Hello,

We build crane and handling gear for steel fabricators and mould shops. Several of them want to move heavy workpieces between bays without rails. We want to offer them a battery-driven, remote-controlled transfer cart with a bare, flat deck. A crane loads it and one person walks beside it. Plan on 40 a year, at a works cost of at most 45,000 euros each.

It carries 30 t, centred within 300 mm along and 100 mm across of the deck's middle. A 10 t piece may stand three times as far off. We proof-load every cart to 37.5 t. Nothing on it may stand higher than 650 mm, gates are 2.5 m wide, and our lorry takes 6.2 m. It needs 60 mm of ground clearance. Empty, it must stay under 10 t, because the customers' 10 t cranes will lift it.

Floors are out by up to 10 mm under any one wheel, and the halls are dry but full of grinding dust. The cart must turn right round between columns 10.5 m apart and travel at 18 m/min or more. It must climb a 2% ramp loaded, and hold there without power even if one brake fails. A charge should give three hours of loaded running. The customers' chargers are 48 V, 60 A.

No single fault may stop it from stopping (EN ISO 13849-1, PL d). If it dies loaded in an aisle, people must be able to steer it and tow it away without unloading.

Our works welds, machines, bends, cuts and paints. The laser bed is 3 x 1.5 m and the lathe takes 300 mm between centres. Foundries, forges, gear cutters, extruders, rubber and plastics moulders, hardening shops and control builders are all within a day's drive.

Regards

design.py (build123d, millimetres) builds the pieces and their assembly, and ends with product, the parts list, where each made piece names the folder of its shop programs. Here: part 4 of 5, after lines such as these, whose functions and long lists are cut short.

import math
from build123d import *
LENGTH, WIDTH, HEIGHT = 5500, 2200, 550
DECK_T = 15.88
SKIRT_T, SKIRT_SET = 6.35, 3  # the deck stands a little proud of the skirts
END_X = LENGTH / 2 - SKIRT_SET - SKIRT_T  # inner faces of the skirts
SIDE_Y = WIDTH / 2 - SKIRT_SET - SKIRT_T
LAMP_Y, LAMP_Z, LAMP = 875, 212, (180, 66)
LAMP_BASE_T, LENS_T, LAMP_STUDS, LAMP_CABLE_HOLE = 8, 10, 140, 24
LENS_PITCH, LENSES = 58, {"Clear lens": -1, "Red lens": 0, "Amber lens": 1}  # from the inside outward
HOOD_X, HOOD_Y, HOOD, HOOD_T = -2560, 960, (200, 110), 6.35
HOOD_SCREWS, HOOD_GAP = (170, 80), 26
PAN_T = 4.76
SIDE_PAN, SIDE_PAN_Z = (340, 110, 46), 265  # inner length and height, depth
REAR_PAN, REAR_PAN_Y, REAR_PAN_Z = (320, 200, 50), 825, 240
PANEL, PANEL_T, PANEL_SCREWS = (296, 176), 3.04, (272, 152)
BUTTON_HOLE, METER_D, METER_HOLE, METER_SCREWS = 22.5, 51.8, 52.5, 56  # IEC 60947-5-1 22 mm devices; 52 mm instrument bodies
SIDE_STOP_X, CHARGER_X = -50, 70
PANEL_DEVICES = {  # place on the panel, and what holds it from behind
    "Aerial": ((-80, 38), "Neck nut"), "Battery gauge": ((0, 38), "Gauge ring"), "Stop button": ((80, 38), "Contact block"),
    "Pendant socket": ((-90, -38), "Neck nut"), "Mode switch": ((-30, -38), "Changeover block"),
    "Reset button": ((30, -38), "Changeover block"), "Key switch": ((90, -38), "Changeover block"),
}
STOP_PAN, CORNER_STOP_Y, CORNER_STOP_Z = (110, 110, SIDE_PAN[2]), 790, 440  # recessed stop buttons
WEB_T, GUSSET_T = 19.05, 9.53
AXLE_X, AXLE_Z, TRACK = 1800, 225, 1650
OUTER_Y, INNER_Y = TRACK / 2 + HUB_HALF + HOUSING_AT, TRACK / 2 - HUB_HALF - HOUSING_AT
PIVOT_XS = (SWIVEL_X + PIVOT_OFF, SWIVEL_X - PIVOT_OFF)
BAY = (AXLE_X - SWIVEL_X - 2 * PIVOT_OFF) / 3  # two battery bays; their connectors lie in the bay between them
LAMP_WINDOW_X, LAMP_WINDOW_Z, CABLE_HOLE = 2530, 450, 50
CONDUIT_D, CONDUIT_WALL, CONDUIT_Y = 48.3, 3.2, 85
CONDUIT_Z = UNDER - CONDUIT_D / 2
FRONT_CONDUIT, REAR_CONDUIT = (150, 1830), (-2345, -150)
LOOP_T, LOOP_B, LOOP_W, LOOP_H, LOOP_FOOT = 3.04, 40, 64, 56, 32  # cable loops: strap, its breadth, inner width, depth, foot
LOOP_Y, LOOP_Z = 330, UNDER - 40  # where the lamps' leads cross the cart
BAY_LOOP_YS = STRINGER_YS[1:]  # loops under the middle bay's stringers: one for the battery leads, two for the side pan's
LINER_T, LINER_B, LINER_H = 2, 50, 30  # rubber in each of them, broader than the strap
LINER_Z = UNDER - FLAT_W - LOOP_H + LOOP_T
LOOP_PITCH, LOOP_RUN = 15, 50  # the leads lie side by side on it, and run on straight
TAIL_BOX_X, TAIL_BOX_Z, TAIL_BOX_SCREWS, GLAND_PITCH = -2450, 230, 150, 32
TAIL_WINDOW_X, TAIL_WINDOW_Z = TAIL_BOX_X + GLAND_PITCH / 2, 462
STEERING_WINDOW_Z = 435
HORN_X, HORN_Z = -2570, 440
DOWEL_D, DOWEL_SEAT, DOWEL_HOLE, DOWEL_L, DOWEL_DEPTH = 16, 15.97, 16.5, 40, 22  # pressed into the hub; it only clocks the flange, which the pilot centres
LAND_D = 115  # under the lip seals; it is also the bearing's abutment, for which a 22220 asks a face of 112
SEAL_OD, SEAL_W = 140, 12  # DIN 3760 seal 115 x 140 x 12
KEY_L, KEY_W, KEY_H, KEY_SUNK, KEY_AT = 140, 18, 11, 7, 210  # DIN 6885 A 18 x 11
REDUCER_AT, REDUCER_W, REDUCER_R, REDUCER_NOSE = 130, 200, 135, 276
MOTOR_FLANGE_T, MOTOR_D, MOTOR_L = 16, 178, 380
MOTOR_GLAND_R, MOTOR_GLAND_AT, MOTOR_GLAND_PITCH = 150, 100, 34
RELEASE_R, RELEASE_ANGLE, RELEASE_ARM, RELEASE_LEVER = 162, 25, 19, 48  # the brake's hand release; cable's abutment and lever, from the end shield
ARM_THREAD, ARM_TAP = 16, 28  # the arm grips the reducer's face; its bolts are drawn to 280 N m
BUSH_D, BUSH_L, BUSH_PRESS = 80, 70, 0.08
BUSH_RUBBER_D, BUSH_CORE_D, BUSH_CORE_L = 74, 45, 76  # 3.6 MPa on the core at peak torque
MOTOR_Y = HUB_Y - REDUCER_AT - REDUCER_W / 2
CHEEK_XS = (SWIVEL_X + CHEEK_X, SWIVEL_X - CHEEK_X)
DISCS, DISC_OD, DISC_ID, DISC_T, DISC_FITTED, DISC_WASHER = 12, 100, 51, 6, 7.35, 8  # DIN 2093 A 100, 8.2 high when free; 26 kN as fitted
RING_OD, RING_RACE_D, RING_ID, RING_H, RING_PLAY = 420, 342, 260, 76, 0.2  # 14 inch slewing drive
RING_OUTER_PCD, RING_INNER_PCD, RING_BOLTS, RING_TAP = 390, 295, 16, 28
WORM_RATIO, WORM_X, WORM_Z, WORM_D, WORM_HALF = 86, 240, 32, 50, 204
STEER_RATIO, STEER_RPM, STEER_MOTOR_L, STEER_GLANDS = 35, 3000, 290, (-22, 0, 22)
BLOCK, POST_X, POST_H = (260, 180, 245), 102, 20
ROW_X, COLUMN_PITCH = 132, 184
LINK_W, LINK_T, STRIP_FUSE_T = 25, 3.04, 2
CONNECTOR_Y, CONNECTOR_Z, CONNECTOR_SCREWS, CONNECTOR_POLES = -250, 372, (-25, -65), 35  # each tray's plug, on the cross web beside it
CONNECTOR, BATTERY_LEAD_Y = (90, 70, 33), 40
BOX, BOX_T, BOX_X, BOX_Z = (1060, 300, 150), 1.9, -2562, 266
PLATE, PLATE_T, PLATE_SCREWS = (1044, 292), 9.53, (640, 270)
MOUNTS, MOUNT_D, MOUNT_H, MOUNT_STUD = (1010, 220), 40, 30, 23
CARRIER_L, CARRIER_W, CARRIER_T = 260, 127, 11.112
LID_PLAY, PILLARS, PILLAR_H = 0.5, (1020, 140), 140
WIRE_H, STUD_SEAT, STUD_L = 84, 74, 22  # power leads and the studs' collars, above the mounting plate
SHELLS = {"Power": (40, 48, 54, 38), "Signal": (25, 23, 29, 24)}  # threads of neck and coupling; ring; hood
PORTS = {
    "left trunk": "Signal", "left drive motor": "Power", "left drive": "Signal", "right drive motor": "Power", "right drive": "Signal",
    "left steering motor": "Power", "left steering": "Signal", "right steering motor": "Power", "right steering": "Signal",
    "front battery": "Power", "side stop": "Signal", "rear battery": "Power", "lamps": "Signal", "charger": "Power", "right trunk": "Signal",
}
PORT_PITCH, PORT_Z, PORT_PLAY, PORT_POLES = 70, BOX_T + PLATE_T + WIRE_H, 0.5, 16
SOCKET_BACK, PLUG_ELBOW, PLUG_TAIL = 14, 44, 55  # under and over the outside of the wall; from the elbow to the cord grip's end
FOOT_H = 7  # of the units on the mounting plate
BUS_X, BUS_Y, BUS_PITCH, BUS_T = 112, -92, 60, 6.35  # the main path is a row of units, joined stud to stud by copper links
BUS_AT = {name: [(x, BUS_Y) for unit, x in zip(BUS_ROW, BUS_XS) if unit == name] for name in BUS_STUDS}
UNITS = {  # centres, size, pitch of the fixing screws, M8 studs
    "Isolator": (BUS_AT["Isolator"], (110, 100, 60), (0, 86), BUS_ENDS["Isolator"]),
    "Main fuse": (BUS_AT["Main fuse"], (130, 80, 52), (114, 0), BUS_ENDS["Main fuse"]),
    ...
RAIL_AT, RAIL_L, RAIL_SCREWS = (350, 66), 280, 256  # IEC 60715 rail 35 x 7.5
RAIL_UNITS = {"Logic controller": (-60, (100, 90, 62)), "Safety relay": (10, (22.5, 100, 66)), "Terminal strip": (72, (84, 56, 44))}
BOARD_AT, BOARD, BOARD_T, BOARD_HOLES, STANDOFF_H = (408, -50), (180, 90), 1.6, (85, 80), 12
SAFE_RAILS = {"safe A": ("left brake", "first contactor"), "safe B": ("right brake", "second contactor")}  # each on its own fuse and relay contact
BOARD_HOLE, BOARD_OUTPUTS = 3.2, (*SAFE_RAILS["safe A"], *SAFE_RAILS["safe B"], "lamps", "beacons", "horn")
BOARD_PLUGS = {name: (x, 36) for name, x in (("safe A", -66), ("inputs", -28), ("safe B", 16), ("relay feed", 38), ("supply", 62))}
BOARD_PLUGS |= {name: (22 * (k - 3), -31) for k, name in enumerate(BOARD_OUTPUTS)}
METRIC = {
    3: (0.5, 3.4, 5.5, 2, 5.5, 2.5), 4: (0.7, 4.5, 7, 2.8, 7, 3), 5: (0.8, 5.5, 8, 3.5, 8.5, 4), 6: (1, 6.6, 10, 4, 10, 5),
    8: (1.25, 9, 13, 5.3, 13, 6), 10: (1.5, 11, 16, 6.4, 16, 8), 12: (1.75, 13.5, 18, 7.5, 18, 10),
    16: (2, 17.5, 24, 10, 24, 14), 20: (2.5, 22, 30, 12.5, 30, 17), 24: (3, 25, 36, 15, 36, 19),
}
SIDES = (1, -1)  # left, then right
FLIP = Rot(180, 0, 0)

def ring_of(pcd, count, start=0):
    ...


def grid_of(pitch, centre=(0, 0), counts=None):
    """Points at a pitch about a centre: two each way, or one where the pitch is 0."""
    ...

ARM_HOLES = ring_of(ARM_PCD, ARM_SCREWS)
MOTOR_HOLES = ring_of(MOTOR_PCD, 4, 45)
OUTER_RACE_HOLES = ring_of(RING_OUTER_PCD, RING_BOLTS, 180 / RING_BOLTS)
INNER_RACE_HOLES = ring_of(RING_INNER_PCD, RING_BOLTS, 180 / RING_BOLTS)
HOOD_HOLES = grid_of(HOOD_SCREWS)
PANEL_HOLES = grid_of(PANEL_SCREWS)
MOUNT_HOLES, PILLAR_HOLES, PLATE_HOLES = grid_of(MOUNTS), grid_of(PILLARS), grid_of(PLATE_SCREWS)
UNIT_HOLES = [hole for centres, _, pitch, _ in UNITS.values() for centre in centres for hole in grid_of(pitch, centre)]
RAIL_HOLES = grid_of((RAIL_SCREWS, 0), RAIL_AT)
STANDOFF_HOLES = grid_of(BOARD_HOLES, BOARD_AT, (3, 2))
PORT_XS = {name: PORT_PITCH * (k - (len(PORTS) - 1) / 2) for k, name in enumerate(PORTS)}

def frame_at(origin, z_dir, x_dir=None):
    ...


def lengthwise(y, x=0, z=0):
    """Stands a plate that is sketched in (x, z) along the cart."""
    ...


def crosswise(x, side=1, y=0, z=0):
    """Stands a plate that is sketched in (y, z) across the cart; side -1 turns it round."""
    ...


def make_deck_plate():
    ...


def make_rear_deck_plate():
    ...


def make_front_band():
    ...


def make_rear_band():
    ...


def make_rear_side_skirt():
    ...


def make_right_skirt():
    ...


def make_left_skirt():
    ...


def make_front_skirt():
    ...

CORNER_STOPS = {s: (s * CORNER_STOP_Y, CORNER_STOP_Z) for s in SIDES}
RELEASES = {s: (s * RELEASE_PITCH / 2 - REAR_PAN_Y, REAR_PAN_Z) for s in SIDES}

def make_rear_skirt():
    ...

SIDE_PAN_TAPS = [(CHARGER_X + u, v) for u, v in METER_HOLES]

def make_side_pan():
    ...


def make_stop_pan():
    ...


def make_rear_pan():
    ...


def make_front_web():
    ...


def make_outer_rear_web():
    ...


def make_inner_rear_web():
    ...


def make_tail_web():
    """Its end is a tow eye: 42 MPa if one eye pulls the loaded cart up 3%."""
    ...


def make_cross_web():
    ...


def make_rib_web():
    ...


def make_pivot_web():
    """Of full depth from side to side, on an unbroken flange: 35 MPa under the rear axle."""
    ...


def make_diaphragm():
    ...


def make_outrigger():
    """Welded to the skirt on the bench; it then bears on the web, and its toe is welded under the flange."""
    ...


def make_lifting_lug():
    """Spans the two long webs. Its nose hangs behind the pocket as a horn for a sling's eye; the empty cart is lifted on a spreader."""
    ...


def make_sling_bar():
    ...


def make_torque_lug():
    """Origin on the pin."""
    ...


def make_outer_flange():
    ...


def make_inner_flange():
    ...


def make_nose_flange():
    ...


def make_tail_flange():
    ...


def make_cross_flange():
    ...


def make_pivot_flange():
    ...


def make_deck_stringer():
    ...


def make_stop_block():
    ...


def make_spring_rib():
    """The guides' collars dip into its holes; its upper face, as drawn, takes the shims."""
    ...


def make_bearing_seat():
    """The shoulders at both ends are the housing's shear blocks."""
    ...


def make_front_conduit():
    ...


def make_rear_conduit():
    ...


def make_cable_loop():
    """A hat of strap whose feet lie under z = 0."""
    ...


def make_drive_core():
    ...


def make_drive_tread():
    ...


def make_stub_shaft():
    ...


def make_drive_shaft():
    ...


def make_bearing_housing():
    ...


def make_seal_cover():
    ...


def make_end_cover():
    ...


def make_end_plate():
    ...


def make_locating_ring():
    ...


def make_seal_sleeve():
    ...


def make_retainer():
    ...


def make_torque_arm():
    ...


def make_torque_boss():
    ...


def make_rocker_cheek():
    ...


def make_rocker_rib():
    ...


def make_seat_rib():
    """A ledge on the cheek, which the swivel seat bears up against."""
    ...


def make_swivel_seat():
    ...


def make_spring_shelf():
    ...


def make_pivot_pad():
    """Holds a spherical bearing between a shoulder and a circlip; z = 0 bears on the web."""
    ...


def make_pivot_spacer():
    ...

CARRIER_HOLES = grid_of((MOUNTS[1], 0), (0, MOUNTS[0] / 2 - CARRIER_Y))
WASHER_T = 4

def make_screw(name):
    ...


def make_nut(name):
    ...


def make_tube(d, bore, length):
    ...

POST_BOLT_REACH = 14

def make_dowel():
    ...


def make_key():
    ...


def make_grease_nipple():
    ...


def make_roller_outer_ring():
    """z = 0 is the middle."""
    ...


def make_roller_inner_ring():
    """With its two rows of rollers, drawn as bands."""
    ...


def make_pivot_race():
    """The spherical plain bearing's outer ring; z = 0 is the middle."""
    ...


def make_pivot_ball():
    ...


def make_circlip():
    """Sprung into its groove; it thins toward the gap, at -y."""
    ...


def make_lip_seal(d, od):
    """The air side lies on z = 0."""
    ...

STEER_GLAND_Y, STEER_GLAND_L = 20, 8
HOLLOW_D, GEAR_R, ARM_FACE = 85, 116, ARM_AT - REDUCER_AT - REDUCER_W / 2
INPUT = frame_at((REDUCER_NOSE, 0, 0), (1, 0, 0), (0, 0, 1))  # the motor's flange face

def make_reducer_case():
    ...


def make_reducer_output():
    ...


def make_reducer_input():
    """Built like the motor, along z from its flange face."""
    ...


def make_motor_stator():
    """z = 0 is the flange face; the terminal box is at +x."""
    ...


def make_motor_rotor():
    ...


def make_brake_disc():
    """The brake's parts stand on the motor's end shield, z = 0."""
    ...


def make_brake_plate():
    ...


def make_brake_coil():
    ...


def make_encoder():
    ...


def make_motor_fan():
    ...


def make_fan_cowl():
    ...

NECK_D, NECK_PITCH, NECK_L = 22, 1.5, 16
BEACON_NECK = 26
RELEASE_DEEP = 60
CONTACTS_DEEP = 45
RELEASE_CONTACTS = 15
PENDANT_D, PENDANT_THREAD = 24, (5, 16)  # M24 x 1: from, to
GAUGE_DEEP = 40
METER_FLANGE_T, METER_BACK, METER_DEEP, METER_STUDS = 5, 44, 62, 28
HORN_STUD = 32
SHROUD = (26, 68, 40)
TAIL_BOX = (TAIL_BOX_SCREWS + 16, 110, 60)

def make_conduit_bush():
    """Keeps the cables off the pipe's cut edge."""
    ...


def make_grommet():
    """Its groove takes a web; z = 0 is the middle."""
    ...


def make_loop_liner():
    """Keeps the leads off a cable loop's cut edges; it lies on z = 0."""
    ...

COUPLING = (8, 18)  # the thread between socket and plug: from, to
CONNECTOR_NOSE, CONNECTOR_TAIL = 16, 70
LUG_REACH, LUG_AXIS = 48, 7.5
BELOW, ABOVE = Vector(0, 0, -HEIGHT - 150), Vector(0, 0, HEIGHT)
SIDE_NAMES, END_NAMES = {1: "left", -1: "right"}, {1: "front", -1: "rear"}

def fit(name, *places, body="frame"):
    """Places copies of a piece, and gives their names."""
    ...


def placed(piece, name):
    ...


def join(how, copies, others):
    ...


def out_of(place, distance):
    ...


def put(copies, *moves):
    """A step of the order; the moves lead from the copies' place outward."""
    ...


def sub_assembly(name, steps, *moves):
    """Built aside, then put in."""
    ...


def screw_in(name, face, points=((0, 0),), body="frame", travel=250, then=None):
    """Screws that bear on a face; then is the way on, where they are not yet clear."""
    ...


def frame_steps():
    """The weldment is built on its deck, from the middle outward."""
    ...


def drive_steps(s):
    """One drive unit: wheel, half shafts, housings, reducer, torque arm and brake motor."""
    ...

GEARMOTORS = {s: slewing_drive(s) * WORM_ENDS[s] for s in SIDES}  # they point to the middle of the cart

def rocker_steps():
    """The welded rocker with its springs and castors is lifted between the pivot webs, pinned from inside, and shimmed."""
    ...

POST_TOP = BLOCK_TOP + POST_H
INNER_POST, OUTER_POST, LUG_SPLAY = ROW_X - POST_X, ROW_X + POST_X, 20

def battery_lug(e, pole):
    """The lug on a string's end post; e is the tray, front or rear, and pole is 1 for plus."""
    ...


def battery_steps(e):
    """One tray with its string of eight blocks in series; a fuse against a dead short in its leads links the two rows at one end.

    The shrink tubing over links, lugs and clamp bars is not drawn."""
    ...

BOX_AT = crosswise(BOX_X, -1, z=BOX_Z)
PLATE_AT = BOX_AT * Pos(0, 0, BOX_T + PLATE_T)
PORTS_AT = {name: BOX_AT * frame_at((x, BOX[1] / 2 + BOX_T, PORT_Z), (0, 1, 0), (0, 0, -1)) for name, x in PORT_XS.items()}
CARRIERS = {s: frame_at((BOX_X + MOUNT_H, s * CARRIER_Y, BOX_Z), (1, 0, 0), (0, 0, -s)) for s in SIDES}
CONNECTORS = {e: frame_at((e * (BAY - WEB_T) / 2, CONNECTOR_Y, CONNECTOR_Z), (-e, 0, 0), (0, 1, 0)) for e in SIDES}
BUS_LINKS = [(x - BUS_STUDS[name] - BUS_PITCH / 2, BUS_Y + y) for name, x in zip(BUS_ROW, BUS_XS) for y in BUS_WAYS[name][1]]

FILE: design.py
def at_ports(piece, place=Pos()):
    return [copy for name, shell in PORTS.items() for copy in fit(f"{shell} {piece}", PORTS_AT[name] * place)]


def plug_steps():
    """Each tray has a connector beside it, for a change of tray. The box's plugs go on last, by hand through the doorway."""
    steps = []
    for place in CONNECTORS.values():
        socket, plug = fit("Battery socket", place), fit("Battery plug", place)
        join("press", plug, socket)
        steps += [put(socket, out_of(place, 60), BELOW),
                  screw_in("Connector screw", place * Pos(0, 0, CONNECTOR[2]), [(x, 0) for x in CONNECTOR_SCREWS], then=BELOW),
                  put(plug, Vector(0, 2 * CONNECTOR_NOSE, 0), out_of(place, 60), BELOW)]
    return steps + [put(at_ports("plug"), Vector(0, 0, 14), out_of(BOX_AT, 250))]


def box_steps():
    """The electrical box hangs on its rubber mounts' studs. Its plugs, fuses, controllers and four nuts are reached from behind the standing cart."""
    def on_plate(name, points, z=0):
        return put(fit(name, *[PLATE_AT * Pos(*p, z) for p in points]), out)

    out, lid = out_of(BOX_AT, 400), PLATE_AT * Pos(0, 0, PILLAR_H + BOX_T)
    cover, ring = fit("Box lid", lid * FLIP), fit("Knob ring", lid * Pos(*BUS_AT["Isolator"][0]))
    join("glue", ring, cover)
    rail = fit("Mounting rail", PLATE_AT * Pos(*RAIL_AT))
    modules = [copy for name, (x, _) in RAIL_UNITS.items() for copy in fit(name, PLATE_AT * Pos(*RAIL_AT) * Pos(x, 0))]
    join("snap", modules, rail)
    units = [copy for name, (centres, *_) in UNITS.items() for copy in fit(name, *[PLATE_AT * Pos(*c) for c in centres])]
    steps = [put(fit("Electrical box", BOX_AT)), on_plate("Mounting plate", [(0, 0)], -PLATE_T),
             screw_in("Plate screw", BOX_AT * FLIP, PLATE_HOLES),
             put(at_ports("socket"), ABOVE), put(at_ports("socket nut", FLIP * Pos(0, 0, BOX_T)), Vector(0, 0, -20), out),
             put(units + fit("Isolator knob", PLATE_AT * Pos(*BUS_AT["Isolator"][0])) + rail, out),
             screw_in("Unit screw", PLATE_AT * Pos(0, 0, FOOT_H), UNIT_HOLES), screw_in("Panel screw", PLATE_AT * Pos(0, 0, 1), RAIL_HOLES), put(modules, out),
             on_plate("Bus link", BUS_LINKS, STUD_SEAT), on_plate("Stud nut", [stud for link in BUS_LINKS for stud in grid_of((BUS_PITCH, 0), link)], STUD_SEAT + BUS_T),
             on_plate("Standoff", STANDOFF_HOLES), on_plate("Output board", [BOARD_AT], STANDOFF_H),
             screw_in("Board screw", PLATE_AT * Pos(0, 0, STANDOFF_H + BOARD_T), STANDOFF_HOLES), on_plate("Lid pillar", PILLAR_HOLES)]
    return [put(fit("Rubber mount", *[BOX_AT * Pos(*p, -MOUNT_H) for p in MOUNT_HOLES]), out),
            *[screw_in("Mount bolt", place * Pos(0, 0, CARRIER_T), CARRIER_HOLES, then=BELOW) for place in CARRIERS.values()],
            *sub_assembly("box", steps, out), on_plate("Lock nut", MOUNT_HOLES), *sub_assembly("box lid", [put(cover), put(ring, out)], out), screw_in("Lid screw", lid, PILLAR_HOLES)]


SIDE_PAN_AT = frame_at((0, SIDE_Y - SIDE_PAN[2], SIDE_PAN_Z), (0, 1, 0), (1, 0, 0))
REAR_PAN_AT = crosswise(REAR_PAN[2] - END_X, -1, REAR_PAN_Y, REAR_PAN_Z)
SIDE_FACE, PANEL_FACE = SIDE_PAN_AT * Pos(0, 0, PAN_T), REAR_PAN_AT * Pos(0, 0, PAN_T + PANEL_T)
STOP_PANS, RELEASE_PANS = [{s: crosswise(STOP_PAN[2] - END_X, -1, *centre) for s, centre in centres.items()} for centres in (CORNER_STOPS, RELEASES)]
JUNCTIONS = {s: frame_at((TAIL_BOX_X, s * (INNER_Y + WEB_T / 2), TAIL_BOX_Z), (0, s, 0), (-s, 0, 0)) for s in SIDES}
RECEIVER_AT = lengthwise(OUTER_Y - WEB_T / 2, TAIL_BOX_X, TAIL_BOX_Z)
HORN_AT = lengthwise(-INNER_Y - WEB_T / 2, HORN_X, HORN_Z)


def device_steps(name, face, wall, behind="Contact block", *way_in):
    """A panel device from the front, and what screws onto its neck from behind."""
    back = face * FLIP * Pos(0, 0, wall)
    return [put(fit(name, face), out_of(face, 150)), put(fit(behind, back), out_of(back, 120), *way_in)]


def fitting_steps():
    """Horn, lamps, switches, brake releases, panel and the three small boxes in the tail."""
    horn_nut, charger = HORN_AT * FLIP * Pos(0, 0, WEB_T), SIDE_FACE * Pos(CHARGER_X, 0)
    steps = [put(fit("Horn", HORN_AT), out_of(HORN_AT, 110), BELOW), put(fit("Lock nut", horn_nut), out_of(horn_nut, 80), BELOW)]
    for s in SIDES:
        lamp = crosswise(END_X + SKIRT_T, 1, s * LAMP_Y, LAMP_Z) * Rot(0, 0, 90 - s * 90)
        lenses = [copy for name in LENSES for copy in fit(name, lamp * Pos(0, 0, LAMP_BASE_T))]
        top = Pos(HOOD_X, s * HOOD_Y, HEIGHT)
        steps += [put(fit("Lamp base", lamp) + lenses, out_of(lamp, 100)),
                  put(fit("Lamp nut", *[lamp * Pos(*p, -SKIRT_T) * FLIP for p in grid_of((LAMP_STUDS, 0))]), out_of(lamp, -40), BELOW),
                  put(fit("Beacon", top), ABOVE), put(fit("Neck nut", top * FLIP * Pos(0, 0, DECK_T)), BELOW),
                  put(fit("Hood spacer", *[top * Pos(*p) for p in HOOD_HOLES]), ABOVE), put(fit("Beacon hood", top * Pos(0, 0, HOOD_GAP)), ABOVE),
                  screw_in("Hood screw", top * Pos(0, 0, HOOD_GAP + HOOD_T), HOOD_HOLES),
                  *device_steps("Stop button", STOP_PANS[s] * Pos(0, 0, PAN_T), PAN_T, "Contact block", BELOW),
                  *device_steps("Release knob", RELEASE_PANS[s] * Pos(0, 0, PAN_T), PAN_T, "Release switch", BELOW)]
    for name, place in [("Radio receiver", RECEIVER_AT), *[("Junction box", place) for place in JUNCTIONS.values()]]:
        steps += [put(fit(name, place), out_of(place, 80), BELOW), screw_in("Tail box screw", place * Pos(0, 0, FOOT_H), grid_of((TAIL_BOX_SCREWS, 0)), then=BELOW)]
    steps += [*device_steps("Stop button", SIDE_FACE * Pos(SIDE_STOP_X, 0), PAN_T, "Contact block", BELOW),
              put(fit("Charging socket", charger), out_of(charger, 200)), screw_in("Switch screw", SIDE_FACE * Pos(0, 0, METER_FLANGE_T), SIDE_PAN_TAPS)]
    panel = [put(fit("Control panel", REAR_PAN_AT * Pos(0, 0, PAN_T)))]
    for name, (centre, behind) in PANEL_DEVICES.items():
        panel += device_steps(name, PANEL_FACE * Pos(*centre), PANEL_T, behind)
    return steps + [*sub_assembly("panel", panel, out_of(PANEL_FACE, 200)), screw_in("Panel screw", PANEL_FACE, PANEL_HOLES),
                    put(fit("Bridging plug", PANEL_FACE * Pos(*PANEL_DEVICES["Pendant socket"][0])), out_of(PANEL_FACE, 100))]


# ================================================================ wiring
def lead(d, finish, *corners, bend=3.3, on_rocker=0):
    """A cable through its corners, bent at so many diameters; its last points may ride on the rocker."""
    points = [Vector(*c) for c in corners]
    ways = [(b - a).normalized() for a, b in zip(points, points[1:])]
    through = [(points[0], ways[0])]
    for corner, before, after in zip(points[1:], ways, ways[1:]):
        reach = bend * d * math.tan(math.radians(before.get_angle(after)) / 2)
        through += [(corner - before * reach, before), (corner + after * reach, after)]
    through.append((points[-1], ways[-1]))
    bodies = ["frame"] * (len(through) - on_rocker) + ["rocker"] * on_rocker
    return {"d": d, "finish": finish + " rubber", "through": [[body, list(point), list(way)] for body, (point, way) in zip(bodies, through)]}


def at(place, *point):
    return tuple((place * Pos(*point)).position)


# Each lead's place (y, z) in its conduit, or in the hole to the rocker
DRIVE_LEADS = [f"{side} drive {pole}" for side in SIDE_NAMES.values() for pole in "AB"]
BATTERY_LEADS = [f"{end} {pole}" for end in END_NAMES.values() for pole in ("plus", "minus")]
LANES = {name: (y + u, z + v) for names, places, y, z in (
    (BATTERY_LEADS, grid_of((14, 14)), 0, CONDUIT_Z),
    (DRIVE_LEADS + ["charger plus", "charger minus", "side stop"], ring_of(26, 7), CONDUIT_Y, CONDUIT_Z),
    (["left lamp", "left drive", "left release", "right release", "right drive", "right lamp"], ring_of(22, 6, 30), -CONDUIT_Y, CONDUIT_Z),
    ([f"{side} steering {pole}" for side in ("right", "left") for pole in "AB"], grid_of((10, 10)), 0, STEERING_WINDOW_Z),
    (["right steering", "left steering"], grid_of((27, 0)), 0, STEERING_WINDOW_Z)) for name, (u, v) in zip(names, places)}
LOOM_X = REAR_CONDUIT[0] - 53  # where the leads turn into the conduits


POLES = {"A": -1, "B": 1, "minus": -1, "plus": 1}


def port_of(name):
    """A lead's port, and its place across the plug."""
    circuit, _, pole = name.rpartition(" ")
    if pole not in POLES:
        return name, 0
    return next(port for port, shell in PORTS.items() if shell == "Power" and port.startswith(circuit)), POLES[pole] * PORT_POLES / 2


def from_box(name, lane=None):
    """From a plug on the box's top into the lead's lane."""
    port, across = port_of(name)
    return *[at(PORTS_AT[port], reach, -across, PLUG_ELBOW) for reach in (PLUG_TAIL, 2 * PLUG_TAIL)], (LOOM_X, *LANES[lane or name])


def battery_cables():
    """50 mm2: from each string's lugs to its plug, and from the socket through a loop and the middle conduit."""
    cables, d = [], 14
    for e, end in END_NAMES.items():
        for pole, name, finish in ((1, end + " plus", "red"), (-1, end + " minus", "black")):
            lug, y, (lane_y, lane_z) = battery_lug(e, pole), pole * BATTERY_LEAD_Y, LANES[name]
            splay = (COLUMN_PITCH / 2 - BATTERY_LEAD_Y) / math.sin(math.radians(LUG_SPLAY))
            plug, socket = [at(CONNECTORS[e], x, -e * pole * CONNECTOR_POLES / 2, CONNECTOR[2] / 2) for x in (CONNECTOR_TAIL, -CONNECTOR[0])]
            x, wide, z = LOOP_PITCH * (e - pole / 2), socket[1] - 52, plug[2]
            loop = [(x, v, LINER_Z + LINER_T + d / 2) for v in (lane_y, BAY_LOOP_YS[0] - LOOP_RUN - LOOP_W / 2 + abs(x))]
            cables += [lead(d, finish, at(lug, LUG_REACH, 0, LUG_AXIS), at(lug, splay, 0, LUG_AXIS), (e * 530, y, POST_TOP + LUG_AXIS), (e * 470, y, z), (plug[0], y, z), plug),
                       lead(d, finish, *from_box(name), (x, lane_y, lane_z), *loop, (e * BAY / 3, wide, z), (socket[0], wide, z), socket)]
    return cables


def side_cables():
    """10 mm2 to the charging socket, whose pilot contact lies in the side stop's circuit."""
    cables, d = [], 9
    for k, name, finish, x, depth in ((1, "charger plus", "red", CHARGER_X + METER_STUDS / 2, METER_DEEP), (0, "charger minus", "black", CHARGER_X - METER_STUDS / 2, METER_DEEP),
                                      (-1, "side stop", "grey", SIDE_STOP_X, PAN_T + CONTACTS_DEEP)):
        loops = [(k * LOOP_PITCH, y, LINER_Z + LINER_T + d / 2) for y in (LANES[name][0], BAY_LOOP_YS[-1] + LOOP_RUN)]
        cables.append(lead(d, finish, *from_box(name), (k * LOOP_PITCH, *LANES[name]), *loops, (x, TRACK / 2, SIDE_PAN_Z), at(SIDE_FACE, x, 0, -depth)))
    pilot = [(SIDE_STOP_X, PAN_T + CONTACTS_DEEP), (SIDE_STOP_X, 80), (CHARGER_X, 80), (CHARGER_X, METER_BACK)]
    return cables + [lead(4, "grey", *[at(SIDE_FACE, x, 16, -depth) for x, depth in pilot])]


def front_cables():
    """To each motor: two leads of 25 mm2, brake and encoder in one screened cable, and the release's Bowden cable. Both lamps share a plug."""
    cables, mouth, flange = [], FRONT_CONDUIT[1] + 70, AXLE_X + REDUCER_NOSE
    for s, side in SIDE_NAMES.items():
        for k, name, d, finish in ((1, side + " drive A", 11, "orange"), (-1, side + " drive B", 11, "orange"), (0, side + " drive", 9, "grey")):
            gland = s * (MOTOR_Y - MOTOR_GLAND_R), AXLE_Z + k * MOTOR_GLAND_PITCH
            cables.append(lead(d, finish, *from_box(name), (mouth, *LANES[name]), (flange - 40 + 12 * k, *gland), (flange + MOTOR_GLAND_AT, *gland)))
        lane = LANES[side + " release"]
        lever = s * (MOTOR_Y - RELEASE_R * math.cos(math.radians(RELEASE_ANGLE))), AXLE_Z + RELEASE_R * math.sin(math.radians(RELEASE_ANGLE))
        window = [(TAIL_WINDOW_X + 8 * s, y, TAIL_WINDOW_Z + 9) for y in (max(RELEASES[s][0], -780), -480)]
        knob = [at(RELEASE_PANS[s], 0, 0, PAN_T - depth) for depth in (RELEASE_DEEP, RELEASE_DEEP + 100)]
        cables.append(lead(7, "black", *knob, *window, (LOOM_X - 25, *lane), (mouth, *lane), (flange + 60, *lever), (flange + MOTOR_L + RELEASE_ARM, *lever), bend=9))
        across = [(LAMP_WINDOW_X, s * y, z) for y, z in ((LOOP_Y + 50, LOOP_Z), (500, LAMP_WINDOW_Z), (760, LAMP_WINDOW_Z))]
        cables.append(lead(6, "black", *from_box("lamps", side + " lamp"), (LAMP_WINDOW_X, *LANES[side + " lamp"]), *across,
                           (END_X - 90, s * LAMP_Y, LAMP_Z), (END_X + SKIRT_T - 14, s * LAMP_Y, LAMP_Z)))
    return cables


def steering_cables():
    """Two leads of 10 mm2 and the encoder's cable to each gearmotor; they hang in a bight between the frame and the rocker."""
    cables = []
    for s, side in SIDE_NAMES.items():
        for x, (name, d, finish) in zip(STEER_GLANDS, ((side + " steering A", 9, "orange"), (side + " steering", 7, "grey"), (side + " steering B", 9, "orange"))):
            gland, (y, z) = at(GEARMOTORS[s], x, STEER_GLAND_Y, STEER_MOTOR_L), LANES[name]
            bight = (PIVOT_XS[1] + 40, y, z), (CHEEK_XS[1], y, z + 22)
            cables.append(lead(d, finish, *from_box(name), *bight, (gland[0], y, gland[2]), gland, on_rocker=3))
    return cables


def rear_cables():
    """A trunk to each junction box, and from there to what sits in that corner."""
    def rise(box, k, height, off=0):
        """Up from one of a small box's glands, which count from the front."""
        _, y, z = at(box, 0, TAIL_BOX[1] / 2 + 20, TAIL_BOX[2] / 2)
        return [(TAIL_BOX_X + GLAND_PITCH * (1.5 - k), y + off, level) for level in (z, height)]

    cables = []
    for s, side in SIDE_NAMES.items():
        plug = at(PORTS_AT[side + " trunk"], PLUG_TAIL, 0, PLUG_ELBOW)
        switch = [at(RELEASE_PANS[s], -RELEASE_CONTACTS * s, 0, -depth) for depth in (100, CONTACTS_DEEP)]
        cables += [lead(12, "grey", *rise(JUNCTIONS[s], 1, TAIL_WINDOW_Z), (TAIL_WINDOW_X, *plug[1:]), plug),
                   lead(5, "black", *rise(JUNCTIONS[s], 2, 480, 3 * s), (HOOD_X, s * HOOD_Y, 480), (HOOD_X, s * HOOD_Y, HEIGHT - BEACON_NECK)),
                   lead(5, "black", *rise(JUNCTIONS[-1], 0, 340 + 8 * s, 3 * s), (TAIL_BOX_X + 1.5 * GLAND_PITCH, switch[0][1], 340 + 8 * s), *switch),
                   lead(5, "black", *rise(JUNCTIONS[s], 2, 400, -3 * s), *[at(STOP_PANS[s], 0, 0, -depth) for depth in (100, CONTACTS_DEEP)])]
    cables += [lead(6, "grey", *rise(JUNCTIONS[1], 0, 360), *reversed(rise(RECEIVER_AT, 0, 360))),
               lead(5, "black", *rise(JUNCTIONS[-1], 3, HORN_Z), at(HORN_AT, 46, 0, TAIL_BOX[2] / 2))]
    for k, (name, (centre, behind)) in enumerate(PANEL_DEVICES.items()):
        depth = {"Neck nut": NECK_L, "Gauge ring": GAUGE_DEEP}.get(behind, PANEL_T + CONTACTS_DEEP)
        start = rise(RECEIVER_AT if name == "Aerial" else JUNCTIONS[1], 3, 330 + 6 * k, 4 * (k - 3) * (name != "Aerial"))
        cables.append(lead(6 if name in ("Pendant socket", "Mode switch") else 4, "black", *start, at(PANEL_FACE, centre[0], start[1][2] - REAR_PAN_Z, -150),
                           at(PANEL_FACE, *centre, -100), at(PANEL_FACE, *centre, -depth)))
    return cables


def box_cables():
    """The leads between the units in the box. Points are (x, y, height over the mounting plate)."""
    def wire(d, finish, *corners):
        return lead(d, finish, *[at(PLATE_AT, *c) for c in corners])

    def jumper(d, finish, start, end, height):
        """Up from one terminal, across the box and down on another."""
        return wire(d, finish, start, (*start[:2], height), (*end[:2], height), end)

    def arch(d, finish, start, end, y, height=110):
        """From stud to stud, over the others."""
        run = math.copysign(30, end[0] - start[0])
        return wire(d, finish, start, (start[0] + run, y, height), (end[0] - run, y, height), end)

    def top(name, x=0, y=0, k=0):
        centres, size, *_ = UNITS[name]
        return centres[k][0] + x, centres[k][1] + y, size[2]

    def stud(name, n, k=0):
        return *top(name, *UNITS[name][3][n], k)[:2], WIRE_H

    def beside(name, n, k=0):
        """A lug's barrel, on a stud that also takes a link."""
        x, y, z = stud(name, n, k)
        return x, y + LINK_W / 2, z

    def terminal(name, x, row):
        """On a rail unit's upper (1) or lower (-1) row."""
        along, (_, width, height) = RAIL_UNITS[name]
        return RAIL_AT[0] + along + x, RAIL_AT[1] + row * (width / 2 - 7), height - 14

    def socket(name):
        """Where a lead leaves its socket's back."""
        port, across = port_of(name)
        return PORT_XS[port] + across, BOX[1] / 2 + BOX_T - SOCKET_BACK, WIRE_H

    def plug(name):
        return BOARD_AT[0] + BOARD_PLUGS[name][0], BOARD_AT[1] + BOARD_PLUGS[name][1], STANDOFF_H + BOARD_T + 1

    strip, relay, logic = "Terminal strip", "Safety relay", "Logic controller"
    shroud = {e: (stud("Isolator", n)[0] + SHROUD[0] / 2, *stud("Isolator", n)[1:]) for n, e in enumerate(END_NAMES)}
    cables = [wire(14, "red", socket("front plus"), (218, 60, WIRE_H), (218, *shroud[1][1:]), shroud[1]),
              wire(14, "red", socket("rear plus"), (236, 60, WIRE_H), (236, *shroud[-1][1:]), shroud[-1]),
              wire(14, "black", socket("front minus"), stud("Minus bar", 6)), arch(14, "black", socket("rear minus"), stud("Minus bar", 7), 104, 104),
              wire(9, "black", socket("charger minus"), (380, 122, 124), (112, 122, 124), stud("Minus bar", 5)),
              wire(9, "red", socket("charger plus"), (420, 90, 134), (130, -20, 120), stud("Charge fuse", 1)),
              wire(9, "red", stud("Charge fuse", 0), (0, -44, WIRE_H), beside("Main fuse", 2)), wire(9, "red", beside("Main fuse", 2), stud("Control fuses", 0)),
              jumper(4, "red", top("Control fuses", 10), top("Converter", -30, 40), 106), jumper(4, "red", top("Control fuses", 28), terminal(strip, -38, -1), 100),
              *[wire(4, "black", stud("Minus bar", 4), (62, 56, height), (*end[:2], height), end)
                for end, height in ((top("Converter", -10, 40), 104), (terminal(strip, -32, -1), 110))],
              *[wire(4, "red", beside("Main contactor", n, 1), (*top("Precharge resistor", x)[:2], WIRE_H), top("Precharge resistor", x))
                for n, x in ((0, 20), (1, -20))],
              jumper(6, "grey", top("Converter", 30, 40), terminal(strip, -24, -1), 80), jumper(4, "grey", top("Converter", 30, 52), terminal(strip, -28, -1), 68),
              jumper(5, "grey", terminal(strip, -16, -1), terminal(logic, 30, -1), 92),
              jumper(4, "grey", terminal(strip, -38, 1), terminal(relay, 6, 1), 80), jumper(5, "grey", terminal(strip, 38, -1), plug("supply"), 60),
              jumper(5, "grey", terminal(relay, 8, -1), plug("relay feed"), 78), jumper(5, "grey", terminal(logic, 42, -1), plug("inputs"), 98),
              *[jumper(4, "grey", terminal(relay, x, -1), plug(rail), height) for rail, x, height in zip(SAFE_RAILS, (-9, 4), (72, 86))]]
    controllers = [(f"{side} {use}", name, k, d) for use, name, d in (("drive", "Motor controller", 11), ("steering", "Steering controller", 9))
                   for k, side in enumerate(SIDE_NAMES.values())]
    for n, (motor, name, k, d) in enumerate(controllers):
        cables += [arch(d, "red", stud("Branch fuses", 4 - n), stud(name, 0, k), -40) if n > 0 else wire(d, "red", stud("Branch fuses", 4), stud(name, 0)),
                   arch(d, "black", stud("Minus bar", n), stud(name, 1, k), 12 * n - 30),
                   *[wire(d, "orange", socket(f"{motor} {pole}"), stud(name, 2 + j, k)) for j, pole in enumerate("AB")],
                   jumper(5, "violet", terminal(logic, 10 * n - 40, -1), top(name, 0, 12, k), 124),
                   jumper(4, "brown", terminal(strip, 6 * n + 14, 1), top(name, 0, 0, k), 136),
                   jumper(4, "yellow", terminal(relay, 3 * n - 6, -1), top(name, 0, -12, k), 130)]
    for n, name in enumerate(name for name, shell in PORTS.items() if shell == "Signal"):
        start, end = socket(name), terminal(relay, -6, 1) if name == "side stop" else terminal(strip, 8 * n - 30, 1)
        lane, height = 98 - 12 * (n % 3), 108 + 10 * (n // 3)
        across = [] if name == "right trunk" else [(start[0], lane, height)]
        cables.append(wire(12 if "trunk" in name else 9, "grey", start, *across, (*end[:2], height), end))
    for n, name in enumerate(BOARD_OUTPUTS):
        if "contactor" in name:
            k = name.startswith("second")
            cables += [jumper(5, "blue", plug(name), top("Main contactor", 0, 24, k), 112), jumper(4, "yellow", top("Main contactor", 12, 28, k), terminal(relay, 4 * k - 2, 1), 118)]
        else:
            cables.append(jumper(4, "blue", plug(name), terminal(strip, 6 * n - 8, -1), 56 + 5 * n))
    return cables


# ================================================================ the list of pieces
YELLOW, PRIMER = "#f5c400 paint", "dark grey paint"
S235, S355 = "mild steel S235", "structural steel S355"
MADE = {
    (S355, YELLOW): ["Deck plate", "Rear deck plate", "Lifting lug", "Sling bar"],
    (S235, YELLOW): ["Right skirt", "Left skirt", "Rear side skirt", "Front band", "Rear band", "Front skirt", "Rear skirt",
                     "Side pan", "Rear pan", "Stop pan", "Beacon hood", "Box lid"],
    (S355, PRIMER): ["Front web", "Outer rear web", "Inner rear web", "Tail web", "Cross web", "Rib web", "Pivot web", "Diaphragm", "Outrigger", "Torque lug",
                     "Deck stringer", "Outer flange", "Inner flange", "Nose flange", "Tail flange", "Cross flange", "Pivot flange", "Stop block", "Spring rib",
                     "Bearing seat", "Torque arm", "Torque boss", "Rocker cheek", "Rocker rib", "Seat rib", "Swivel seat", "Spring shelf", "Pivot pad",
                     "Castor crown", "Castor stem", "Axle boss", "Tray catch"],
    (S235, PRIMER): ["Front conduit", "Rear conduit", "Cable loop", "Battery tray", "Tray stop", "Box carrier", "Control panel"],
    (S235, "black plastic"): ["Clamp bar"],  # in shrink tubing
    (S235, "light grey paint"): ["Electrical box"],
    ("cast steel", PRIMER): ["Bearing housing"],
    ("cast steel", "blackened steel"): ["Drive core", "Castor core"],
    ("rubber", "#3a2418 rubber"): ["Drive tread", "Castor tread"],
    ("alloy steel 42CrMo4", "steel"): ["Stub shaft", "Drive shaft", "Castor axle", "Pivot pin", "Swing pin"],
    ("steel C45", "blackened steel"): ["Seal cover", "End cover", "End plate", "Retainer", "Hub cap"],
    ("steel C45", "steel"): ["Seal sleeve", "Guide sleeve", "Axle spacer", "Pivot spacer"],
    ("steel DC01", "steel"): ["Locating ring"],
    ("steel DC01", "zinc steel"): ["Spring shim"],
    ("copper", "tin"): ["Long link", "Short link", "Bus link"],
    ("aluminium 5052-H32", "aluminium"): ["Mounting plate"],
    ("FR4", "green plastic"): ["Output board"],
}


def thread(male, d, start, end, points=((0, 0),), pitch=None):
    return [{"male": male, "d": d, "pitch": pitch or METRIC[d][0], "from": [x, y, start], "to": [x, y, end]} for x, y in points]


def bought(name, material, finish, grams, threads=()):
    return {"bought": name, "material": material, "finish": finish, "grams": grams} | ({"threads": threads} if threads else {})


NECK, NECK_SEAT = thread(True, NECK_D, 0, -NECK_L, pitch=NECK_PITCH), thread(False, NECK_D, 0, 14, pitch=NECK_PITCH)
ROLLER, TAPER = "spherical roller bearing 22220 100 x 180 x 46", "taper roller bearing 32019 X 95 x 145 x 32"
SLEWING = f"14 inch slewing drive, sealed worm gearbox {WORM_RATIO}:1, 10.8 kN m, with DC servo motor 48 V 1.5 kW {STEER_RPM} rpm IP54, geared {STEER_RATIO}:1, multiturn encoder"
SLEWING += ", and a mitre gearbox 1:1, 150 N m, for turning it by hand"
BALL = "maintenance-free spherical plain bearing GE 70 UK-2RS 70 x 105 x 49"
REDUCER = "helical-bevel reducer 100:1, 2700 N m, 4000 N m peak, hollow shaft 60"
MOTOR = "DC brake motor 48 V 4 kW 1500 rpm IP54, brake 24 V 32 N m IP54 with cable release, encoder 1024"
TAIL_LAMP, BUSH, ISOLATOR = "three-chamber LED lamp 24 V 5 W", "steel-sleeved rubber bush 20 x 80 x 76", "lockable two-pole battery isolator 48 V 2 x 250 A, shrouded inputs"
MOTOR_TAPS = [{"male": False, "d": 12, "pitch": METRIC[12][0], "from": at(INPUT, *p, 0), "to": at(INPUT, *p, -15)} for p in MOTOR_HOLES]
PLUG_RATINGS = {"Power": "touch-proof, two poles, 250 A", "Signal": "M23, 19 poles, 8 A"}


def unit(name, sold_as, material, grams, linked=()):
    """linked: the studs that take a copper link."""
    studs = thread(True, 8, STUD_SEAT + STUD_L, STUD_SEAT, [UNITS[name][3][n] for n in linked])
    return {name: bought(sold_as, material, "black plastic", grams, studs)}


def connector(shell, material, finish, grams):
    """Socket, plug and locknut of one size; grams are the socket's."""
    neck, coupling, *_ = SHELLS[shell]
    sold_as = PLUG_RATINGS[shell] + ", IP67, insert with eight codes"
    threads = thread(True, neck, 0, -10, pitch=1.5) + thread(True, coupling, COUPLING[1], COUPLING[0] - 3, pitch=1)
    return {shell + " socket": bought("panel socket, " + sold_as, material, finish, grams, threads),
            shell + " plug": bought("angled plug with cord grip, " + sold_as, material, finish, 2 * grams, thread(False, coupling, *COUPLING, pitch=1)),
            shell + " socket nut": bought(f"locknut M{neck} x 1.5", "brass", "nickel", round(0.6 * neck), thread(False, neck, 0, 6, pitch=1.5))}


BOUGHT = {
    "Foot washer": {"bought": "ISO7089 M24"},
    "Post bolt": bought("terminal bolt M8 x 16 with captive spring washer", "stainless steel 304", "steel", 13, thread(True, 8, 0, -POST_BOLT_REACH)),
    "Dowel": {"bought": f"ISO2338 {DOWEL_D}x{DOWEL_L}"},
    "Shaft key": bought(f"parallel key DIN 6885 A {KEY_W} x {KEY_H} x {KEY_L}", "steel C45", "steel", 210),
    "Grease nipple": bought("grease nipple DIN 71412 A M10 x 1", "steel", "zinc steel", 6, thread(True, 10, 0, -5.5, pitch=1)),
    "Roller bearing outer ring": bought(ROLLER, "bearing steel 100Cr6", "steel", 1750),
    "Roller bearing inner ring": bought(ROLLER, "bearing steel 100Cr6", "steel", 3150),
    "Taper bearing cup": bought(TAPER, "bearing steel 100Cr6", "steel", 530),
    "Taper bearing cone": bought(TAPER, "bearing steel 100Cr6", "steel", 1320),
    "Shaft seal": bought("lip seal DIN 3760 115 x 140 x 12", "rubber NBR", "black rubber", 85),
    "Hub seal": bought("lip seal DIN 3760 120 x 145 x 12", "rubber NBR", "black rubber", 90),
    "Pivot race": bought(BALL, "bearing steel 100Cr6", "steel", 820),
    "Pivot ball": bought(BALL, "bearing steel 100Cr6", "chrome", 730),
    "Pivot circlip": bought("bore circlip DIN 472 105 x 4, groove 109 x 4.15", "spring steel", "blackened steel", 60),
    "Swing bush": bought("self-lubricating flanged bronze bush 60 x 70 x 50", "phosphor bronze", "bronze", 550),
    "Slewing outer ring": bought(SLEWING, "alloy steel 42CrMo4", "steel", 21000, thread(False, 16, 0, RING_TAP, OUTER_RACE_HOLES)),
    "Slewing inner ring": bought(SLEWING, "alloy steel 42CrMo4", "black paint", 36000, thread(False, 16, RING_H, RING_H - RING_TAP, INNER_RACE_HOLES)),
    "Steering worm": bought(SLEWING, "steel", "steel", 4000),
    "Steering motor": bought(SLEWING, "steel", "#2f5f9e paint", 13000),
    "Hand gear case": bought(SLEWING, "cast iron", "black paint", 6000),
    "Hand shaft": bought(SLEWING, "steel", "steel", 900),
    "Spring pack": bought(f"disc spring stack, {DISCS} x DIN 2093 A 100", "spring steel", "blackened steel", 4000),
    "Reducer case": bought(REDUCER, "cast iron", "#2f5f9e paint", 52000, thread(False, ARM_THREAD, ARM_FACE, ARM_FACE - ARM_TAP, ARM_HOLES) + MOTOR_TAPS),
    "Reducer output": bought(REDUCER, "steel", "steel", 22000),
    "Reducer input": bought(REDUCER, "steel", "steel", 1300),
    "Bush sleeve": bought(BUSH, "steel", "steel", 400),
    "Bush rubber": bought(BUSH, "rubber NR", "black rubber", 220),
    "Bush core": bought(BUSH, "steel", "steel", 760),
    "Motor stator": bought(MOTOR, "steel", "#2f5f9e paint", 30000),
    "Motor rotor": bought(MOTOR, "steel", "steel", 16000),
    "Brake disc": bought(MOTOR, "aluminium", "dark grey plastic", 320),
    "Brake plate": bought(MOTOR, "steel", "zinc steel", 950),
    "Brake coil": bought(MOTOR, "steel", "zinc steel", 3600),
    "Encoder": bought(MOTOR, "aluminium", "aluminium", 160),
    "Motor fan": bought(MOTOR, "PP", "black plastic", 60),
    "Fan cowl": bought(MOTOR, "steel", "#2f5f9e paint", 1000),
    "Battery block": bought("sealed lead-acid battery 6 V 200 Ah", "ABS", "grey plastic", 31000,
                            thread(False, 8, BLOCK[2] + POST_H, BLOCK[2] + POST_H - 16, grid_of((2 * POST_X, 0)))),
    "Cable lug": bought("crimp cable lug 50 mm2 M8", "copper", "tin", 32),
    "Post cap": bought("push-on insulating cap 29 x 9 for an M8 terminal bolt", "PP", "black plastic", 4),
    "Plus sleeve": bought("insulating sleeve 29 x 26 x 20", "PP", "black plastic", 2),
    "Minus sleeve": bought("insulating sleeve 29 x 22 x 20", "PP", "black plastic", 5),
    "Catch spacer": bought("spacer sleeve 24 x 11 x 6", "steel", "zinc steel", 17),
    "Knob ring": bought("self-adhesive rubber ring 80 x 58 x 2", "rubber NBR", "black rubber", 6),

    "Rubber mount": bought("rubber mount 40 x 30, M8, one end tapped and one a stud", "rubber NR", "black rubber", 80,
                           thread(False, 8, 0, 10) + thread(True, 8, MOUNT_H + MOUNT_STUD, MOUNT_H)),
    "Sponge strip": bought("self-adhesive EPDM sponge strip 40 x 8", "foam", "black rubber", 22),
    "String fuse": bought("strip fuse DIN 43560 425 A 80 V", "copper", "tin", 35),
    "Battery socket": bought("polarised two-pole battery connector 350 A, fixed half", "PC", "grey plastic", 260),
    "Battery plug": bought("polarised two-pole battery connector 350 A, free half", "PC", "grey plastic", 240),
    **connector("Power", "PA6", "orange plastic", 130),
    **connector("Signal", "zinc", "nickel", 50),
    "Conduit bush": bought("ribbed push-in end bush for 48.3 conduit", "PA6", "black plastic", 6),
    "Loop liner": bought("self-adhesive rubber edge strip 50 x 2", "rubber NBR", "black rubber", 15),
    "Grommet": bought("rubber grommet for a 50 mm hole, 19 mm wall", "rubber NBR", "black rubber", 30),
    **unit("Main fuse", "two fuses 200 A 80 V in a holder with a common output", "PBT-GF30", 420, [0, 1, 2]),
    **unit("Isolator", ISOLATOR, "PBT-GF30", 800, [2, 3]),
    **unit("Main contactor", "DC contactor 48 V 500 A with mirror contact, coil 24 V 12 W", "PBT-GF30", 1100, [0, 1]),
    **unit("Branch fuses", "fuse block 500 A 80 V, with two fuses of 160 A and two of 50 A", "PBT-GF30", 650, [0]),
    **unit("Motor controller", "four-quadrant DC motor controller 48 V 165 A, isolated logic supply 24 V 5 W, CAN, safe torque off", "aluminium", 1700),
    **unit("Steering controller", "four-quadrant DC servo controller 48 V 60 A, isolated logic supply 24 V 5 W, CAN, safe torque off", "aluminium", 750),
    **unit("Minus bar", "insulated busbar 500 A, eight studs M8", "PBT-GF30", 700),
    **unit("Charge fuse", "fuse 63 A 80 V in its holder", "PBT-GF30", 110),
    **unit("Control fuses", "blade fuse block 58 V, with fuses of 15 A and 1 A", "PBT-GF30", 90),
    **unit("Precharge resistor", "fused precharge resistor 47 ohm 50 W", "aluminium", 70),
    **unit("Converter", "isolated DC-DC converter 48 V to 24 V 15 A, with remote on", "aluminium", 900),
    "Mounting rail": bought("top-hat rail IEC 60715 35 x 7.5 x 280", "steel", "zinc steel", 100),
    "Logic controller": bought("programmable controller 24 V 6 W, CAN, four encoder inputs", "PC-ABS", "grey plastic", 380),
    "Safety relay": bought("two-channel safety relay 24 V with feedback loop, four safety contacts 6 A", "PA6", "yellow plastic", 190),
    "Terminal strip": bought("three-tier rail terminal strip, 48 ways, 20 A, six of them fused at 2 A", "PA6", "grey plastic", 290),
    "Standoff": bought("standoff M3 x 12, male and female", "brass", "brass", 2.7, thread(True, 3, 0, -6) + thread(False, 3, STANDOFF_H, STANDOFF_H - 6)),
    "Lid pillar": bought(f"hexagon pillar M6 x {PILLAR_H}, male and female", "steel", "zinc steel", 95, thread(True, 6, 0, -9) + thread(False, 6, PILLAR_H, PILLAR_H - 12)),
    "Release knob": bought("screw-action brake release knob with Bowden cable 7 mm", "steel", "#d8231a plastic", 380, NECK),
    "Release switch": bought("switch with two positive-opening contacts 24 V 6 A, for a brake release's spindle", "PA6", "yellow plastic", 55, NECK_SEAT),
    "Lamp base": bought(TAIL_LAMP, "ABS", "black plastic", 130, thread(True, 6, 0, -16, grid_of((LAMP_STUDS, 0)))),
    "Clear lens": bought(TAIL_LAMP, "PC", "#f2f0ea plastic", 20),
    "Red lens": bought(TAIL_LAMP, "PC", "#d8231a plastic", 20),
    "Amber lens": bought(TAIL_LAMP, "PC", "#f07a14 plastic", 20),
    "Beacon": bought("low flashing LED lamp 24 V 6 W", "PC", "#5a1410 plastic", 240, thread(True, NECK_D, 0, -BEACON_NECK, pitch=NECK_PITCH)),
    "Neck nut": bought("panel nut M22 x 1.5", "brass", "nickel", 9, thread(False, NECK_D, 0, 5, pitch=NECK_PITCH)),
    "Hood spacer": bought(f"spacer sleeve 12 x 6.4 x {HOOD_GAP}", "steel", "zinc steel", 16),
    "Stop button": bought("emergency stop button 22 mm, turn to release", "PA6", "#d8231a plastic", 45, NECK),
    "Reset button": bought("push button 22 mm", "PA6", "blue plastic", 20, NECK),
    "Key switch": bought("key switch 22 mm", "zinc", "chrome", 60, NECK),
    "Contact block": bought("two-pole contact block 24 V 6 A with its collar, both contacts break, positive opening", "PA6", "black plastic", 35, NECK_SEAT),
    "Mode switch": bought("key selector 22 mm, two positions: radio and pendant", "zinc", "chrome", 60, NECK),
    "Changeover block": bought("contact block 24 V 6 A with its collar, two contacts that make and two that break", "PA6", "black plastic", 45, NECK_SEAT),
    "Pendant socket": bought("panel socket for the wired pendant and its two-channel stop button, 12 poles", "zinc", "nickel", 40,
                             NECK + thread(True, PENDANT_D, PENDANT_THREAD[1], 3, pitch=1)),
    "Bridging plug": bought("bridging plug for the pendant socket, 12 poles", "zinc", "nickel", 55, thread(False, PENDANT_D, *PENDANT_THREAD, pitch=1)),
    "Aerial": bought("puck aerial 433 MHz", "ABS", "black plastic", 50, NECK),
    "Battery gauge": bought("battery gauge 48 V, 52 mm", "ABS", "black plastic", 85, thread(True, METER_D, 0, -GAUGE_DEEP, pitch=1.5)),
    "Gauge ring": bought("clamp ring for a 52 mm gauge", "ABS", "black plastic", 9, thread(False, METER_D, 0, 10, pitch=1.5)),
    "Isolator knob": bought(ISOLATOR, "PA6", "#e8401a plastic", 45),
    "Charging socket": bought("charging socket 48 V 63 A with pilot contact", "PA6", "#e8401a plastic", 210),
    "Horn": bought("horn 24 V 1.5 A 85 dB", "steel", "black paint", 260, thread(True, 8, 0, -HORN_STUD)),
    "Radio receiver": bought("radio receiver 24 V 5 W with stop contacts", "PA6", "orange plastic", 620),
    "Junction box": bought("junction box IP65, 24 terminals", "PC", "grey plastic", 380),
}

if __name__ == "__main__":
    order = [*frame_steps(), *drive_steps(1), *drive_steps(-1), *rocker_steps(), *fitting_steps(), *box_steps(), *battery_steps(1), *battery_steps(-1), *plug_steps()]
    assembly = Compound(children=[
        *placed(make_rear_deck_plate(), "Rear deck plate"),  # Rear deck plate
        *placed(make_deck_plate(), "Deck plate"),  # Deck plate
        *placed(make_front_conduit(), "Front conduit"),  # Front conduit
        *placed(make_rear_conduit(), "Rear conduit"),  # Rear conduit
        *placed(make_cable_loop(), "Cable loop"),  # Cable loop
        *placed(make_cross_web(), "Cross web"),  # Cross web
        *placed(make_rib_web(), "Rib web"),  # Rib web
        *placed(make_pivot_web(), "Pivot web"),  # Pivot web
        *placed(make_deck_stringer(), "Deck stringer"),  # Deck stringer
        *placed(make_front_web(), "Front web"),  # Front web
        *placed(make_inner_rear_web(), "Inner rear web"),  # Inner rear web
        *placed(make_tail_web(), "Tail web"),  # Tail web
        *placed(make_spring_rib(), "Spring rib"),  # Spring rib
        *placed(make_stop_block(), "Stop block"),  # Stop block
        *placed(make_diaphragm(), "Diaphragm"),  # Diaphragm
        *placed(make_lifting_lug(), "Lifting lug"),  # Lifting lug
        *placed(make_sling_bar(), "Sling bar"),  # Sling bar
        *placed(make_outer_rear_web(), "Outer rear web"),  # Outer rear web
        *placed(make_bearing_seat(), "Bearing seat"),  # Bearing seat
        *placed(make_nose_flange(), "Nose flange"),  # Nose flange
        *placed(make_torque_lug(), "Torque lug"),  # Torque lug
        *placed(make_outer_flange(), "Outer flange"),  # Outer flange
        *placed(make_inner_flange(), "Inner flange"),  # Inner flange
        *placed(make_tail_flange(), "Tail flange"),  # Tail flange
        *placed(make_pivot_flange(), "Pivot flange"),  # Pivot flange
        *placed(make_outrigger(), "Outrigger"),  # Outrigger
        *placed(make_cross_flange(), "Cross flange"),  # Cross flange
        *placed(make_left_skirt(), "Left skirt"),  # Left skirt
        *placed(make_side_pan(), "Side pan"),  # Side pan
        *placed(make_rear_side_skirt(), "Rear side skirt"),  # Rear side skirt
        *placed(make_right_skirt(), "Right skirt"),  # Right skirt
        *placed(make_front_band(), "Front band"),  # Front band
        *placed(make_rear_band(), "Rear band"),  # Rear band
        *placed(make_front_skirt(), "Front skirt"),  # Front skirt
        *placed(make_rear_skirt(), "Rear skirt"),  # Rear skirt
        *placed(make_rear_pan(), "Rear pan"),  # Rear pan
        *placed(make_stop_pan(), "Stop pan"),  # Stop pan
        *placed(make_conduit_bush(), "Conduit bush"),  # Conduit bush
        *placed(make_loop_liner(), "Loop liner"),  # Loop liner
        *placed(make_grommet(), "Grommet"),  # Grommet
        *placed(make_drive_core(), "Drive core"),  # Drive core
        *placed(make_drive_tread(), "Drive tread"),  # Drive tread
        *placed(make_dowel(), "Dowel"),  # Dowel
        *placed(make_stub_shaft(), "Stub shaft"),  # Stub shaft
        *placed(make_roller_inner_ring(), "Roller bearing inner ring"),  # Roller bearing inner ring
        *placed(make_bearing_housing(), "Bearing housing"),  # Bearing housing
        *placed(make_grease_nipple(), "Grease nipple"),  # Grease nipple
        *placed(make_seal_cover(), "Seal cover"),  # Seal cover
        *placed(make_lip_seal(LAND_D, SEAL_OD), "Shaft seal"),  # Shaft seal
        *placed(make_screw("Cover screw"), "Cover screw"),  # Cover screw
        *placed(make_locating_ring(), "Locating ring"),  # Locating ring
        *placed(make_roller_outer_ring(), "Roller bearing outer ring"),  # Roller bearing outer ring
        *placed(make_screw("Flange bolt"), "Flange bolt"),  # Flange bolt
        *placed(make_end_plate(), "End plate"),  # End plate
        *placed(make_end_cover(), "End cover"),  # End cover
        *placed(make_drive_shaft(), "Drive shaft"),  # Drive shaft
        *placed(make_seal_sleeve(), "Seal sleeve"),  # Seal sleeve
        *placed(make_torque_arm(), "Torque arm"),  # Torque arm
        *placed(make_torque_boss(), "Torque boss"),  # Torque boss
        *placed(make_tube(BUSH_D + BUSH_PRESS, BUSH_RUBBER_D, BUSH_L), "Bush sleeve"),  # Bush sleeve
        *placed(make_tube(BUSH_RUBBER_D, BUSH_CORE_D, BUSH_L), "Bush rubber"),  # Bush rubber
        *placed(make_key(), "Shaft key"),  # Shaft key
        *placed(make_reducer_case(), "Reducer case"),  # Reducer case
        *placed(make_reducer_output(), "Reducer output"),  # Reducer output
        *placed(make_reducer_input(), "Reducer input"),  # Reducer input
        *placed(make_retainer(), "Retainer"),  # Retainer
        *placed(make_screw("Retainer bolt"), "Retainer bolt"),  # Retainer bolt
        *placed(make_tube(BUSH_CORE_D, 20.2, BUSH_CORE_L), "Bush core"),  # Bush core
        *placed(make_screw("Arm bolt"), "Arm bolt"),  # Arm bolt
        *placed(make_motor_stator(), "Motor stator"),  # Motor stator
        *placed(make_motor_rotor(), "Motor rotor"),  # Motor rotor
        *placed(make_brake_disc(), "Brake disc"),  # Brake disc
        *placed(make_brake_plate(), "Brake plate"),  # Brake plate
        *placed(make_brake_coil(), "Brake coil"),  # Brake coil
        *placed(make_encoder(), "Encoder"),  # Encoder
        *placed(make_motor_fan(), "Motor fan"),  # Motor fan
        *placed(make_fan_cowl(), "Fan cowl"),  # Fan cowl
        *placed(make_screw("Motor screw"), "Motor screw"),  # Motor screw
        *placed(make_tube(44, 25, WASHER_T), "Foot washer"),  # Foot washer
        *placed(make_screw("Foot bolt"), "Foot bolt"),  # Foot bolt
        *placed(make_screw("Torque pin"), "Torque pin"),  # Torque pin
        *placed(make_nut("Torque pin nut"), "Torque pin nut"),  # Torque pin nut
        *placed(make_rocker_cheek(), "Rocker cheek"),  # Rocker cheek
        *placed(make_rocker_rib(), "Rocker rib"),  # Rocker rib
        *placed(make_seat_rib(), "Seat rib"),  # Seat rib
        *placed(make_swivel_seat(), "Swivel seat"),  # Swivel seat
        *placed(make_spring_shelf(), "Spring shelf"),  # Spring shelf
        *placed(make_pivot_pad(), "Pivot pad"),  # Pivot pad
        *placed(make_pivot_race(), "Pivot race"),  # Pivot race
        *placed(make_pivot_ball(), "Pivot ball"),  # Pivot ball
        *placed(make_circlip(), "Pivot circlip"),  # Pivot circlip
        *placed(make_pivot_spacer(), "Pivot spacer"),  # Pivot spacer
